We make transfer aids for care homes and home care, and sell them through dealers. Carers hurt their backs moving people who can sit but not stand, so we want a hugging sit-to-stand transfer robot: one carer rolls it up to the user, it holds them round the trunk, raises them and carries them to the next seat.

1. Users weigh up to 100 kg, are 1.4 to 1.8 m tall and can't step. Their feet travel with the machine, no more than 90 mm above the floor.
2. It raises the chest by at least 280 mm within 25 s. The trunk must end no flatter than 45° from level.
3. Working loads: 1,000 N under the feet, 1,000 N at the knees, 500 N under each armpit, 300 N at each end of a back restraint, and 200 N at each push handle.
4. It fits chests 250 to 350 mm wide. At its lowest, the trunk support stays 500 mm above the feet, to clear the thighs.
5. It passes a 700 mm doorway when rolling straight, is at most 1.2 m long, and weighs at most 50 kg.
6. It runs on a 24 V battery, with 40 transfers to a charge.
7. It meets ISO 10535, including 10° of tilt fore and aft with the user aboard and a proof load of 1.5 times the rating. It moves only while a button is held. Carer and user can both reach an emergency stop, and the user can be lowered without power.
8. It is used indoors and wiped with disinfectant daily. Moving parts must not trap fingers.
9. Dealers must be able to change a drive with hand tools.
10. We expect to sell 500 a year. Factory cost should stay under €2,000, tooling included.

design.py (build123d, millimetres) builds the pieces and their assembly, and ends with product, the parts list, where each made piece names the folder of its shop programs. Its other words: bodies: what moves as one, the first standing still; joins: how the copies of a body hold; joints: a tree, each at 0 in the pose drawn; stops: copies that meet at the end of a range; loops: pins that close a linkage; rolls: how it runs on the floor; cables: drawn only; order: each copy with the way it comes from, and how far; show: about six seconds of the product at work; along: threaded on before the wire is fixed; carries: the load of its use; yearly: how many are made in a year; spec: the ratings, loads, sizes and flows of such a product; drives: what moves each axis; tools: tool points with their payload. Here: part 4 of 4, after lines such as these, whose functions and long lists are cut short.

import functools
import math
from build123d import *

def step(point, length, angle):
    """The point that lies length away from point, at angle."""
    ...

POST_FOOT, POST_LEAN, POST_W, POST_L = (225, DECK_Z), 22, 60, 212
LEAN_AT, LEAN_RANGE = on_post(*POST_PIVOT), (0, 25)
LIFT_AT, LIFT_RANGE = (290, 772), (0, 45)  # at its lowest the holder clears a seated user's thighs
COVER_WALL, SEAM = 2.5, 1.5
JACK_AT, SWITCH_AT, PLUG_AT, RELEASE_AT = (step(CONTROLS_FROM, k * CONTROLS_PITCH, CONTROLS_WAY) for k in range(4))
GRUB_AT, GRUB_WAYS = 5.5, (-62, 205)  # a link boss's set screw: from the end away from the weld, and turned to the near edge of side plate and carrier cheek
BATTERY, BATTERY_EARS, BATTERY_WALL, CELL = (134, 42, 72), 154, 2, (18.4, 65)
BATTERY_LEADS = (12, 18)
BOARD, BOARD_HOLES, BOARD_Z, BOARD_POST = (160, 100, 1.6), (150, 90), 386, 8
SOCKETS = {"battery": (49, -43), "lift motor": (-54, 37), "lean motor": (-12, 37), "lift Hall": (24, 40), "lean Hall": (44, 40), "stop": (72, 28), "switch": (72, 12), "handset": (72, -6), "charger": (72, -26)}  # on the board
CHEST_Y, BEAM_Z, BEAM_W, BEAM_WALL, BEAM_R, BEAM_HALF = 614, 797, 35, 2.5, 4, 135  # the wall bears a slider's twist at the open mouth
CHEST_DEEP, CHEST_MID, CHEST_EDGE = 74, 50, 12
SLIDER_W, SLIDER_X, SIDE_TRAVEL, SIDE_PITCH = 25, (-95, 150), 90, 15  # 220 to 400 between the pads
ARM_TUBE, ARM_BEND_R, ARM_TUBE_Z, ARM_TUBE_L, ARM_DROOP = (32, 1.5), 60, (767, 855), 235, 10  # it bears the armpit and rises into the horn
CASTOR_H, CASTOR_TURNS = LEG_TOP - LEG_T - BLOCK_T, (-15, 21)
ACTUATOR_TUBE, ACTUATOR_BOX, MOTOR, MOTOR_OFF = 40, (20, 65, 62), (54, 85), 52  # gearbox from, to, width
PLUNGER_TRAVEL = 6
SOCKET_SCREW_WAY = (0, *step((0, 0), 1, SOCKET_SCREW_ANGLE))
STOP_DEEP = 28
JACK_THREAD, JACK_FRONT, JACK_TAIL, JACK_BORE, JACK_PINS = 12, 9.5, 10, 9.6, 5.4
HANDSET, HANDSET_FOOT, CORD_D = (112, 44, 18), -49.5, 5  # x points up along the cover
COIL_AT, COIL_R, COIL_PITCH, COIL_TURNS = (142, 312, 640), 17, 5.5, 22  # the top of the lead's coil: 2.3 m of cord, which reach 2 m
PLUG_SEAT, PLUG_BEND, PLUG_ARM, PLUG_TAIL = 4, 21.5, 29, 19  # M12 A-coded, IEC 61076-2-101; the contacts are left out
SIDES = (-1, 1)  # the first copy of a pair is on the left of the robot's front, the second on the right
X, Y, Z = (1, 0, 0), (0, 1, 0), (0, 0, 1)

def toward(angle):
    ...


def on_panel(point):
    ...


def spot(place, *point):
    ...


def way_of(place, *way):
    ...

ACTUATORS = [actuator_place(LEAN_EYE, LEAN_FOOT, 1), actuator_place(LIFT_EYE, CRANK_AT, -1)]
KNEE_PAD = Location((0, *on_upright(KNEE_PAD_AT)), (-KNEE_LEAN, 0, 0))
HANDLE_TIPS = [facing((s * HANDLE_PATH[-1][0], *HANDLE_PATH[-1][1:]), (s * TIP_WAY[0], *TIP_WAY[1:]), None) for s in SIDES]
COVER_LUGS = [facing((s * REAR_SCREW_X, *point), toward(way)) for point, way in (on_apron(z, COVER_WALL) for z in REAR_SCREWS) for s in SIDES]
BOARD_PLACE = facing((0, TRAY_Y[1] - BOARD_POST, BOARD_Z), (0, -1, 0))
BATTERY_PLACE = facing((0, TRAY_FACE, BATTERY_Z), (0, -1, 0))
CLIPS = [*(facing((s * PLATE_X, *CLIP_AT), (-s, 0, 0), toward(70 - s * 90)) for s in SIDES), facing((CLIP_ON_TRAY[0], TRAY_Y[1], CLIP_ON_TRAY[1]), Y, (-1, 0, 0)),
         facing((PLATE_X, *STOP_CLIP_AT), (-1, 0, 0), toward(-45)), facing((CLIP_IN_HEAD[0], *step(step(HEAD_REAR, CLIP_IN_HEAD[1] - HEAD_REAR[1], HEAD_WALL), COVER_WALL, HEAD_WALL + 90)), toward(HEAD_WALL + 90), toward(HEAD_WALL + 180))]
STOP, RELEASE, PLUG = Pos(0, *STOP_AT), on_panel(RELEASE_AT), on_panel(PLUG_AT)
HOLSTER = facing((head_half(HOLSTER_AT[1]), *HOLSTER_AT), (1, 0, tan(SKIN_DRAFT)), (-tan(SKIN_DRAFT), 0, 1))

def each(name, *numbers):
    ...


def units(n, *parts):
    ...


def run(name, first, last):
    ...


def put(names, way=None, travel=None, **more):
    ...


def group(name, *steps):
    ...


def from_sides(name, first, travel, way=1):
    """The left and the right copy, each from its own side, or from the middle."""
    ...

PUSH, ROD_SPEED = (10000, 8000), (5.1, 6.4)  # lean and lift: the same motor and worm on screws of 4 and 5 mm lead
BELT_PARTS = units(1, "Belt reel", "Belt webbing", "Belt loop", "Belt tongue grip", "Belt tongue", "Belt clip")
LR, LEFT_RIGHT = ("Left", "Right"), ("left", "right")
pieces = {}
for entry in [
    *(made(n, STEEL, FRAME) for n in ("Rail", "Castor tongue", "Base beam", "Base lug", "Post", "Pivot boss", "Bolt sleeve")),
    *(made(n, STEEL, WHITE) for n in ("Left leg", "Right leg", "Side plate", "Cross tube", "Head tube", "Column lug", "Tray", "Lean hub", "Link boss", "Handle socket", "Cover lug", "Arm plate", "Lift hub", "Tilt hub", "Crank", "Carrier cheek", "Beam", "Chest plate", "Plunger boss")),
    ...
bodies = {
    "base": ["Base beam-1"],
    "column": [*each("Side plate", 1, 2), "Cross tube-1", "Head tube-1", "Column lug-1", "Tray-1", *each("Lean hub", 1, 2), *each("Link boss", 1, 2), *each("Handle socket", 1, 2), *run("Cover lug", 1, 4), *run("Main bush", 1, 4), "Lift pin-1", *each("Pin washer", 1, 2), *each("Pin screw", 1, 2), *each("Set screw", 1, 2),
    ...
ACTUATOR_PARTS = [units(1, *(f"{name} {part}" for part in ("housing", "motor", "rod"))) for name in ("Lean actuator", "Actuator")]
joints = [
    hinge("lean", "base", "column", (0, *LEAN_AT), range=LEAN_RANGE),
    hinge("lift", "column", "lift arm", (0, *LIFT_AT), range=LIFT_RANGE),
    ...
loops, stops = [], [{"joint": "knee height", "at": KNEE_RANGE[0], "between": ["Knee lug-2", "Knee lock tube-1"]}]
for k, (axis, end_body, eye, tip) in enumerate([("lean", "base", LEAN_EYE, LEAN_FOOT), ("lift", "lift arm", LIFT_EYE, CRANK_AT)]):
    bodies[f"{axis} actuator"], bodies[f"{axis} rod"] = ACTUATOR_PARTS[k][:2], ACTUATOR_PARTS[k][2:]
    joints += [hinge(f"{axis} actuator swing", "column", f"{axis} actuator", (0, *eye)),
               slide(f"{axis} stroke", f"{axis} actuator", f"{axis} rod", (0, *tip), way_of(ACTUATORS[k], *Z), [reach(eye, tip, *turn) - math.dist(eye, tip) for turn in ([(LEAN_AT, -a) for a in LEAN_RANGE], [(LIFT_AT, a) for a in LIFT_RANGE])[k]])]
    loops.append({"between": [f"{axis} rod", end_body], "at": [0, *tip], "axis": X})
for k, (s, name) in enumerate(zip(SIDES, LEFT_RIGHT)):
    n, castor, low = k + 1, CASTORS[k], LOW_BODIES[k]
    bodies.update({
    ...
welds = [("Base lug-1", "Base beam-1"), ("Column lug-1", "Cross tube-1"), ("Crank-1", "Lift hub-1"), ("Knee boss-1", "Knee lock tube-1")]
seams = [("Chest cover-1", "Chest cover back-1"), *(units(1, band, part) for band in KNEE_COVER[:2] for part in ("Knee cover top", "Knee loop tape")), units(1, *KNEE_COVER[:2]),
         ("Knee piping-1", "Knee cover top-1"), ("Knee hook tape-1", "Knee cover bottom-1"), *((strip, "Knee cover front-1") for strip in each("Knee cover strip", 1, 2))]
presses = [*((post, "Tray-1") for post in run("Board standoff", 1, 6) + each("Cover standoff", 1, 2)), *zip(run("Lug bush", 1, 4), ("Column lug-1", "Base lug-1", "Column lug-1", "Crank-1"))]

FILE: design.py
for n, name in zip((1, 2), LR):
    welds += [(f"Rail-{n}", "Base beam-1"), (f"Post-{n}", f"Rail-{n}"), (f"Pivot boss-{n}", f"Post-{n}"), (f"Bolt sleeve-{n}", f"Post-{n}"), (f"Bolt sleeve-{n + 2}", f"Post-{n}"), (f"Castor tongue-{n}", f"Rail-{n}"),
              *((part, f"Side plate-{n}") for part in ("Cross tube-1", "Head tube-1", "Tray-1", f"Lean hub-{n}", f"Link boss-{n}", f"Handle socket-{n}", *each("Cover lug", n, n + 2))),
              (f"Arm plate-{n}", "Lift hub-1"), (f"Arm plate-{n}", "Tilt hub-1"), *((f"Carrier cheek-{n}", part) for part in ("Beam-1", "Beam-2", "Chest plate-1")), ("Chest plate-1", f"Beam-{n}"), (f"Link boss-{n + 2}", f"Carrier cheek-{n}"),
              (f"Plunger boss-{n}", f"Beam-{n}"), (f"Arm core-{n}", f"Slider-{n}"), (f"Arm tube-{n}", f"Arm core-{n}"), (f"Handle plug-{n}", f"{name} handle-1"), (f"Knee lug-{n}", "Knee plate-1"), (f"Knee stem-{n}", f"Knee lug-{n}")]
    presses += [(f"Main bush-{n}", f"Lean hub-{n}"), (f"Main bush-{n + 2}", f"Lean hub-{n}"), (f"Main bush-{n + 4}", "Lift hub-1"), (f"Tilt bush-{n}", "Tilt hub-1"), (f"Link bush-{n}", f"Guide link-{n}"), (f"Link bush-{n + 2}", f"Guide link-{n}"),
                (f"Rail plug-{n}", f"Rail-{n}"), (f"Slider plug-{n}", f"Slider-{n}"), (f"Handle cap-{n}", f"{name} handle-1"), (f"{name} grip-1", f"{name} handle-1"),
                (f"Bolt cap-{n}", f"Leg bolt-{n}"), (f"Bolt cap-{n + 2}", f"Leg bolt-{n + 2}"), (f"Clinch nut-{n}", "Tray-1"),
                (f"Socket pin-{n}", f"Post-{n}"), (f"Slider stop pin-{n}", f"Slider-{n}"), (f"Glide pin-{n}", f"Slider-{n}"),
                (f"Tail glide-{n}", f"Slider-{n}"), (f"Slide bush-{n}", f"Beam-{n}"), (f"Beam plug-{n}", f"Beam-{n}"), *((plug, f"Arm tube-{n}") for plug in each("Arm tube plug", n, n + 2))]
    seams += [units(n, *pair) for pair in (("Arm cover", "Arm cover twin"), ("Horn cap", "Arm cover"), ("Horn cap", "Arm cover twin"), ("Horn tab", "Arm cover"), ("Horn keeper", "Horn tab"))]
snaps = [("Edge strip-1", "Side plate-2"), *zip(each("Pivot cap", 1, 2), each("Lean pin", 1, 2)), ("Stop button contacts-1", "Stop button body-1"), ("Main switch-1", "Control panel-1"), *((f"Handle collar-{n}", "Head cover-1") for n in (1, 2)),
         *zip(each("Main circlip", 1, 2), each("Lean pin", 1, 2)), *zip(run("Link circlip", 1, 8), run("Link pin", 1, 8))]
bonds = [("Belt clip-1", "Belt reel-1"), ("Footplate shell-1", "Deck-1"), ("Mat-1", "Deck-1"), ("Knee cushion-1", "Knee plate-1"), ("Knee facing-1", "Knee plate-1"), ("Chest cover back-1", "Chest plate-1"),
         ("Chest cushion-1", "Chest cover back-1"), ("Chest cushion-1", "Chest cover-1"), ("Cable clip-1", "Side plate-1"), ("Cable clip-2", "Side plate-2"), ("Cable clip-3", "Tray-1"), ("Cable clip-4", "Side plate-2"), ("Cable clip-5", "Head cover-1")]
joins = [[*pair, how] for how, pairs in (("weld", welds), ("press", presses), ("snap", snaps), ("glue", bonds), ("sew", seams)) for pair in pairs]
# an arm pad is foamed round its tube and core after welding and plating; the mould's way for the slider is left out
joins += [[*units(n, "Arm pad", part), "overmould"] for n in (1, 2) for part in ("Arm core", "Arm tube")] + [[f"Rivet nut-{k + 1}", f"Post-{k % 2 + 1}", "stake"] for k in range(4)] + [["Handset-1", "Holster-1", "rests"]]

LEFT, FRONT, BELOW = (-1, 0, 0), (0, -1, 0), (0, 0, -1)
KNEE_UP, KNEE_DOWN, KNEE_BACK, KNEE_FORE = (way_of(KNEE_PAD, *way) for way in (Z, BELOW, Y, FRONT))
order = [
    # weldments
    *(group(f"post {n}", put(f"Post-{n}"), put(f"Pivot boss-{n}", (-s, 0, 0), 40), put(each("Bolt sleeve", n, n + 2), (s, 0, 0), 40)) for n, s in zip((1, 2), SIDES)),
    *(group(f"side plate {n}", put(f"Side plate-{n}"), put([*units(n, "Lean hub", "Link boss", "Handle socket"), *each("Cover lug", n, n + 2)], (s, 0, 0), 50)) for n, s in zip((1, 2), SIDES)),
    group("tray", put("Tray-1"), put(each("Clinch nut", 1, 2) + run("Board standoff", 1, 6), Y, 20), put(each("Cover standoff", 1, 2), Z, 30)),
    group("lift arm", put("Lift hub-1"), put("Crank-1", X, 110), put("Arm plate-1", LEFT, 40), put("Tilt hub-1", X, 160), put("Arm plate-2", X, 40), put("Lug bush-4", X, 15), *from_sides("Main bush", 5, 20), *from_sides("Tilt bush", 1, 20)),
    *(group(f"link {n}", put(f"Guide link-{n}"), put(each("Link bush", n, n + 2), (s, 0, 0), 15)) for n, s in zip((1, 2), SIDES)),
    *(group(f"side arm {n}", put(f"Slider-{n}"), put(f"Arm core-{n}", (s, 0, 0), 30), put(f"Arm tube-{n}", toward(40), 40),
            put(f"Arm tube plug-{n}", Z, 20), put(f"Arm tube plug-{n + 2}", toward(-ARM_DROOP), 20), put(f"Arm pad-{n}", (s, 0, 0), 60),
            put(f"Arm cover-{n}", X, 50), put(f"Arm cover twin-{n}", LEFT, 50), put(f"Horn cap-{n}", Z, 20), put(f"Horn tab-{n}", FRONT, 20), put(f"Horn keeper-{n}", FRONT, 20), put(f"Slider plug-{n}", (s, 0, 0), 20),
            put(f"Slide bush-{n}", (-s, 0, 0), 250), put(f"Slider stop pin-{n}", Z, 40), put(f"Tail glide-{n}", (-s, 0, 0), 30), put(f"Glide pin-{n}", Z, 40)) for n, s in zip((1, 2), SIDES)),
    group("chest cushion", put("Chest cushion-1"), put("Chest cover-1", Y, 80), put("Chest cover back-1", FRONT, 20)),
    group("chest holder", put("Carrier cheek-1"), put("Beam-1", Y, 40), put("Beam-2", Y, 40), put("Carrier cheek-2", FRONT, 100), put(each("Plunger boss", 1, 2), FRONT, 30), *from_sides("Link boss", 3, 30), put("Chest plate-1", Y, 30),
          *from_sides("Beam plug", 1, 20, -1), put("@chest cushion", Y, 40), put(BELT_PARTS[:-1], LEFT, 60), put("Belt clip-1", FRONT, 100), put("Belt buckle-1", X, 60), *from_sides("Belt screw", 1, 30, -1)),
    group("knee lock", put("Knee lock tube-1"), put("Knee boss-1", X, 30)),
    # the knee cover is sewn on the bench, as a hood and a bottom, before it meets the pad
    group("knee hood", put("Knee cover top-1"), put("Knee piping-1", KNEE_UP, 20), put("Knee cover front-1", KNEE_DOWN, 60), put("Knee cover rear-1", KNEE_DOWN, 160), put("Knee loop tape-1", KNEE_DOWN, 60), *from_sides("Knee cover strip", 1, 50)),
    group("knee bottom", put("Knee cover bottom-1"), put("Knee hook tape-1", KNEE_UP, 40)),
    group("knee pad", put("Knee plate-1"), put(each("Knee lug", 1, 2), KNEE_FORE, 40), put(each("Knee stem", 1, 2), KNEE_DOWN, 70), put("Knee cushion-1", KNEE_BACK, 160), put("Knee facing-1", KNEE_FORE, 140),
          put("@knee hood", KNEE_UP, 160), put("@knee bottom", KNEE_DOWN, 180)),
    group("control panel", put("Control panel-1"), put(["Main switch-1", "Handset socket-1"], X, 40), put(units(1, "Release body", "Release knob"), X, 40), put(["Release nut-1", "Handset socket nut-1"], LEFT, 40),
          put("Charging socket-1", LEFT, 40), put("Socket nut-1", X, 40)),
    group("head cover", put("Head cover-1"), put(units(1, "Stop button body", "Stop button head"), Z, 60), put("Stop button nut-1", BELOW, 100), put("Stop button contacts-1", BELOW, 100), put("Cable clip-5", path=[[0, -5, 0], [0, 0, -80]]),
          put("Holster-1", way_of(HOLSTER, *Z), 20), put(each("Holster screw", 1, 2), way_of(HOLSTER, *Z), 40), put(each("Nut M4", 1, 2), way_of(HOLSTER, *BELOW), 15)),
    # the column, built on the bench
    group("column", put("Cross tube-1"), put("Column lug-1", X, 110), put("@side plate 1", LEFT, 40), put("Head tube-1", X, 200), put("@tray", X, 200), put("@side plate 2", X, 40),
          *from_sides("Main bush", 1, 20), *from_sides("Main bush", 3, 20, -1), put(each("Lug bush", 1, 3), X, 15), put("Edge strip-1", X, 20), put(run("Long pillar", 3, 5), X, 20),
          *(move for name in ("Long pillar", "Middle pillar", "Short pillar") for move in from_sides(name, 1, 20)),
          put("@lift arm", Z, 120), put("Lift pin-1", X, 210), *from_sides("Pin washer", 1, 15), *from_sides("Pin screw", 1, 25),
          put(["@link 1", "@link 2"], Y, 150), *from_sides("Link pin", 1, 40), *from_sides("Link circlip", 1, 15, -1), put(each("Set screw", 1, 2), toward(GRUB_WAYS[0]), 50),
          *(move for parts, way, pin in zip(ACTUATOR_PARTS, (-20, -35), (5, 7)) for move in (put(parts, toward(way), 200), put(f"Link pin-{pin}", X, 40), put(f"Link circlip-{pin}", LEFT, 15))),
          put("Link pin-8", X, 40), put("Link circlip-8", LEFT, 15),
          *from_sides("Cable clip", 1, 20, -1), put("Cable clip-4", LEFT, 20), put("Cable clip-3", path=[[0, 2, 0], [0, 0, 40]])),
    # the base
    put("Base beam-1"), put("Base lug-1", Z, 50), *from_sides("Rail", 1, 30), put(each("Castor tongue", 1, 2), Y, 50), put(["@post 1", "@post 2"], Z, 40),
    put("Lug bush-2", X, 15), put(each("Rail plug", 1, 2), FRONT, 20),
    put("Deck-1", Z, 30), put(run("Deck screw", 1, 6), Z, 20), put(run("Nut M5", 1, 6), BELOW, 45),
    put("Footplate shell-1", toward(80), 300), put("Mat-1", Z, 20),
    *(put([*units(n, "Rear castor plate", "Rear castor body"), *each("Rear castor wheel", 2 * n - 1, 2 * n)], BELOW, 40) for n in (1, 2)),
    put(["Knee tube-1", "@knee lock"], toward(POST_LEAN), 80), *from_sides("Socket pin", 1, 40),
    *from_sides("Rivet nut", 1, 20, -1), *from_sides("Rivet nut", 3, 20, -1),
    put("Left trim-1", X, 50), put("Right trim-1", LEFT, 50), *from_sides("Trim screw", 1, 20, -1), *from_sides("Trim screw", 3, 20, -1),
    put("Left leg-1", LEFT, 30), put("Right leg-1", X, 30), *from_sides("Leg bolt", 1, 30), *from_sides("Leg bolt", 3, 30), *from_sides("Bolt cap", 1, 20), *from_sides("Bolt cap", 3, 20),
    put(each("Castor block", 1, 2), BELOW, 20), put(run("Block screw", 1, 4), Z, 20),
    *(put([*units(n, "Castor stem", "Castor body", "Castor pedal"), *each("Castor wheel", 2 * n - 1, 2 * n), *each("Castor tyre", 2 * n - 1, 2 * n)], BELOW, 30) for n in (1, 2)),
    # the column on the base, then its covers and controls
    put("@column", Z, 250), put(each("Shim ring", 1, 2), toward(20), 80), *from_sides("Lean pin", 1, 100), *from_sides("Shim ring", 3, 15, -1), *from_sides("Main circlip", 1, 15, -1),
    *from_sides("Pivot cap", 1, 20), put("Link pin-6", X, 40), put("Link circlip-6", LEFT, 15),
    put(units(1, "Battery case", "Battery cells"), FRONT, 80), put(each("Battery screw", 1, 2), FRONT, 60), put("Controller board-1", FRONT, 60), put(run("Board screw", 1, 6), FRONT, 60),
    put("@control panel", X, 60), put(run("Cover screw", 13, 15), X, 20),  # the leads are plugged in now, with the board in the open; the stop button's follows with the head cover
    put("Lower cover-1", FRONT, 160), put(each("Cover screw", 5, 6), BELOW, 20),
    put("@head cover", Z, 220), *from_sides("Cover screw", 7, 20), *from_sides("Handle collar", 1, 15),
    *(group(f"handle {n}", put(f"{name} handle-1"), put(f"Handle plug-{n}", (-SIDES[n - 1], 0, 0), 40), put(f"{name} grip-1", along=f"{name} handle-1"), put(f"Handle cap-{n}", way_of(HANDLE_TIPS[n - 1], *Z), 20)) for n, name in zip((1, 2), LR)),
    put("@handle 1", LEFT, 60), put("@handle 2", X, 60), put(run("Handle screw", 1, 4), path=[[30 * w for w in SOCKET_SCREW_WAY], [0, 0, -120], [0, 200, 0]]),
    put("Front cover-1", FRONT, 320), *from_sides("Cover screw", 1, 20), *from_sides("Cover screw", 3, 20),
    put("Handset-1", path=[way_of(HOLSTER, 64, 0, 0), way_of(HOLSTER, 0, 200, 0)]), put(["Handset plug-1", "Handset plug ring-1"], X, 30),
    put("Rear cover-1", toward(-10), 200), *(put(f"Cover screw-{9 + k}", way_of(p, *Z), 20) for k, p in enumerate(COVER_LUGS)),
    # knee pad and chest holder
    put("@knee pad", path=[way_of(KNEE_PAD, 0, 0, 136), way_of(KNEE_PAD, 0, 60, 0)]), put(units(3, "Plunger body", "Plunger pin"), X, 30),
    put("@chest holder", Y, 120), put("Tilt pin-1", LEFT, 180), *from_sides("Pin washer", 3, 15), put("Pin screw-3", LEFT, 25), put("Pin screw-4", path=[[17, 0, 0], [0, -50, 0]]),
    *from_sides("Link pin", 3, 40), *from_sides("Link circlip", 3, 15, -1),
    *(put(f"Set screw-{n}", path=[[0, *step((0, 0), 40, GRUB_WAYS[1])], [s * 200, 0, 0]]) for n, s in zip((3, 4), SIDES)),
    put("@side arm 1", LEFT, 250), put("@side arm 2", X, 250), *(put(units(n, "Plunger body", "Plunger pin"), FRONT, 30) for n in (1, 2)),
]


def cable(d, finish, *through):
    """Each point is (body, place, way) or (place, way) on the column."""
    return {"d": d, "finish": finish, "through": [[*(p[:-2] or ["column"]), list(p[-2]), list(p[-1])] for p in through]}


def into_socket(name, pole=0):
    x, y = SOCKETS[name]
    return spot(BOARD_PLACE, x + pole, y, BOARD[2] + 8), Y


def through_clip(n, x, z):
    return spot(CLIPS[n], x, 0, z), way_of(CLIPS[n], *Y)


def from_gland(k, shift):
    return f"{('lean', 'lift')[k]} actuator", spot(ACTUATORS[k], -MOTOR_OFF + shift, ACTUATOR_BOX[2] / 2 + 8, sum(ACTUATOR_BOX[:2]) / 2), way_of(ACTUATORS[k], *Y)


def into_release(k):
    return f"{('lean', 'lift')[k]} actuator", (ACTUATOR_BOX[2] / 2 + 8, *spot(ACTUATORS[k], 0, 0, sum(ACTUATOR_BOX[:2]) / 2)[1:]), (-1, 0.3, -0.3)


def from_control(at, depth, shift=0):
    return spot(on_panel(at), shift, 0, -depth), LEFT


def coil():
    """The turns of the handset's lead, which hangs under the holster."""
    x, y, z = COIL_AT
    return [((*step((x, y), COIL_R, -turn), z - COIL_PITCH * turn / 360), (*step((0, 0), 2 * math.pi * COIL_R, -turn - 90), -COIL_PITCH)) for turn in range(0, 360 * COIL_TURNS + 1, 45)]


def from_battery(n):
    return spot(BATTERY_PLACE, BATTERY_LEADS[n], BATTERY[2] / 2 - BATTERY_WALL, BATTERY[1] / 2), Z


# Rails: battery 25.2 V (29.4 V charged), 20 A, on the XT60 plug J1. The motor rail, 18 A, runs through the 30 A main relay K5.
#   The control rail, 25.2 V 1 A, runs through fuse F3 and the main switch; the converter U6 makes 5 V 0.5 A of it.
# Lift and lean motors, 9 A each: a 10 A fuse, two 16 A reversing relays (K1/K2, K3/K4) and a 35 A MOSFET for soft start (Q1, Q2);
#   XT30 plugs J2 and J3, 2 x 1.5 mm2. The screws lock themselves and the relays short the motors at rest, so there is no brake coil;
#   the end switches lie inside the actuators, in the motor leads.
# Hall sensors, 5 V: J4 and J5, to the controller U5. The battery voltage goes to an analogue input, and so does each motor's current,
#   from a 10 milliohm shunt through an amplifier (U1, U2; 0.2 V an ampere) and an RC filter.
# Stop button: J6. One NC contact feeds the enable line, the other the four reversing relays' coils, so either cuts both drives without the controller;
#   so does the main switch. U5 reads the battery voltage behind the first contact: once that has dropped, nothing runs until all buttons were let go.
# Handset: coiled lead, M12 plug and panel socket, J8. Each of its four hold-to-run buttons has two poles. One tells U5 the direction, through a clamp diode,
#   a pull-up and an RC filter. The other closes the enable line, fused by F5, which alone feeds K5's coil: with no button held the motor rail is dead, whatever U5 does.
#   U5 reads the enable line too, and bars the drives and beeps if either channel is on without the other.
# Main switch: J7, a JST XH plug. Charger, 29.4 V 2 A: J9, a JST VH plug that fits no other socket, through a diode and fuse F4; U5 senses it and bars lifting.
#   R29 holds the inlet low against the diode's reverse current while no charger is plugged in.
# Emergency lowering needs no power: the black knob on the panel, once unlocked by its thumb button, pulls two Bowden cables, which free both screws,
#   and the user sinks against their descent brakes.
cables = [
    cable(3.4, "red rubber", from_battery(0), ((28, 60, 341), X), into_socket("battery", -3.6)),
    cable(3.4, "black rubber", from_battery(1), ((36, 55, 336), X), into_socket("battery", 3.6)),
    cable(5, "black rubber", from_gland(1, -2), ((-72, 134, 528), (-0.4, -1, 0.2)), through_clip(0, -2.5, 8), ((-66, 58, 441), (0.5, -0.1, -1)), into_socket("lift motor")),
    cable(3, "grey rubber", from_gland(1, 3), ((-66, 134, 521), (-0.5, -1, 0.2)), through_clip(0, 3, 8), ((-55, 62, 452), (1, -0.2, -0.2)), ((6, 62, 438), (1, 0, -0.5)), into_socket("lift Hall")),
    cable(5, "black rubber", from_gland(0, -2), ((72, 132, 326), (0.2, -1, 0.2)), ((60, 106, 380), (-0.15, -0.1, 1)), through_clip(2, 2.5, 8), ((36, 88, 468), (-0.7, -0.7, 0)), ((0, 58, 446), (-0.6, -0.1, -0.8)), into_socket("lean motor")),
    cable(3, "grey rubber", from_gland(0, 3), ((76, 136, 334), (0.2, -1, 0.2)), ((64, 107, 382), (-0.15, -0.1, 1)), through_clip(2, -3, 8), ((55, 86, 462), (-0.2, -1, 0)), ((47, 64, 442), (-0.2, 0, -1)), into_socket("lean Hall")),
    cable(4.5, "yellow rubber", (spot(STOP, 0, 4, -STOP_DEEP), BELOW), through_clip(4, 0, 8), ((56, 404, 738), (0, -1, -0.4)), ((54, 320, 692), (0, -1, -0.3)), ((70, 220, 678), (0.3, -1, -0.3)), through_clip(3, 0, 8),
          ((80, 116, 562), (0, -0.45, -1)), through_clip(1, -3.5, 11), ((72, 60, 435), (-0.1, -0.1, -1)), into_socket("stop")),
    cable(3.5, "black rubber", from_control(SWITCH_AT, 25), ((73, 142, 538), (0, -1, -0.4)), ((78, 102, 510), (0.1, -0.7, -0.7)), through_clip(1, 3, 11), ((64, 58, 424), (-0.1, -0.1, -1)), into_socket("switch")),
    cable(4, "black rubber", from_control(JACK_AT, COVER_WALL + JACK_TAIL), ((85, 117, 511), (-0.15, -0.9, -0.3)), through_clip(1, 3, 5.5), ((82, 56, 400), (-0.1, -0.1, -1)), into_socket("charger")),
    cable(CORD_D, "grey rubber", (spot(HOLSTER, HANDSET_FOOT, 0, 15), way_of(HOLSTER, *LEFT)), ((144, 334, 658), (1, 0, -1)), *coil(),
          ((146, 256, 524), (-0.3, -1, 0.3)), (spot(PLUG, PLUG_ARM, 0, PLUG_BEND), way_of(PLUG, *LEFT))),
    cable(4, "grey rubber", from_control(PLUG_AT, PLUG_TAIL), ((79, 166, 570), (0, -1, -0.2)), ((86, 110, 534), (0.05, -0.6, -0.8)), through_clip(1, -3.5, 5.5), ((76, 54, 410), (-0.1, -0.1, -1)), into_socket("handset")),
    cable(4, "black plastic", from_control(RELEASE_AT, 34, -2.5), ((54, 196, 574), (0, -0.3, -1)), ((52, 166, 450), (0, 0, -1)), ((55, 186, 378), (0, 0.6, -1)), into_release(0)),
    cable(4, "black plastic", from_control(RELEASE_AT, 34, 2.5), ((58, 206, 574), (0, -0.2, -1)), ((56, 194, 506), (0, 0, -1)), into_release(1)),
]

ROLL = 300
strokes = {j["name"]: j["range"][1] - j["range"][0] for j in joints if "range" in j}
levers = {axis: strokes[f"{axis} stroke"] / math.radians(strokes[axis]) for axis in ("lean", "lift")}  # each rod's mean lever


def both(joint, value):
    return {f"{name} {joint}": value for name in LEFT_RIGHT}


def swivels(way):
    return {f"{name} swivel": way - turn for name, turn in zip(LEFT_RIGHT, CASTOR_TURNS)}


product = {
    "name": "Hugging sit-to-stand transfer robot",
    "yearly": 500,
    "pieces": pieces, "bodies": bodies, "joins": joins, "joints": joints, "loops": loops, "stops": stops, "cables": cables, "order": order,
    # "brake" is the self-locking screw. The torque follows the rod's lever: on the lean from 1220 N m fully back, where pads and belt together ask 930,
    # to 860 fully forward, where they ask 680, and from 730 to 600 on the lift; the ratings are those at the mean lever
    "drives": [{"joint": axis, "by": ACTUATOR_PARTS[k][::2], "rated": PUSH[k] * lever // 1000, "peak": PUSH[k] * lever // 1000, "speed": round(math.degrees(ROD_SPEED[k] / lever), 1), "brake": True}
               for k, (axis, lever) in enumerate(levers.items())],
    "tools": [{"on": "Chest cushion-1", "at": [0, CHEST_Y + CHEST_MID, 750], "payload_kg": 100}],
    "rolls": {"along": list(FRONT), "wheels": [[f"{name} {wheel} {twin}", f"{tyre}-{2 * k + j + 1}"] for wheel, tyre in (("rear wheel", "Rear castor wheel"), ("wheel", "Castor tyre")) for k, name in enumerate(LEFT_RIGHT) for j, twin in enumerate("ab")]},
    "carries": [{"on": ["Mat-1"], "newtons": 1000}, {"on": ["Chest cushion-1", *each("Arm pad", 1, 2)], "newtons": 1000}],
    "show": [{"move": both("plunger", PLUNGER_TRAVEL), "seconds": 0.2},
             {"move": {**both("arm", SIDE_TRAVEL), **swivels(-90)}, "seconds": 0.6},
             {"move": {"roll": -ROLL}, "seconds": 0.8},
             {"move": both("arm", 3 * SIDE_PITCH), "seconds": 0.5},
             {"move": both("plunger", 0), "seconds": 0.2},
             {"move": {"lean": LEAN_RANGE[1], "lift": 5}, "seconds": 1.3},
             {"move": {"lift": LIFT_RANGE[1], "lean": 15, **swivels(90), **both("rear swivel", 180)}, "seconds": 1.6},
             {"move": {"roll": ROLL}, "seconds": 1.2}],
    "spec": {"grams": 37000,
             "size": [None, None, 1000], "volts": 24, "watts": 430,
             "loads": [{"on": "Knee cushion-1", "newtons": 1000, "way": list(FRONT)}, *({"on": pad, "newtons": 500, "way": list(BELOW)} for pad in each("Arm pad", 1, 2)),
                       *({"on": end, "newtons": 300, "way": list(Y)} for end in ("Belt reel-1", "Belt buckle-1"))]},
}
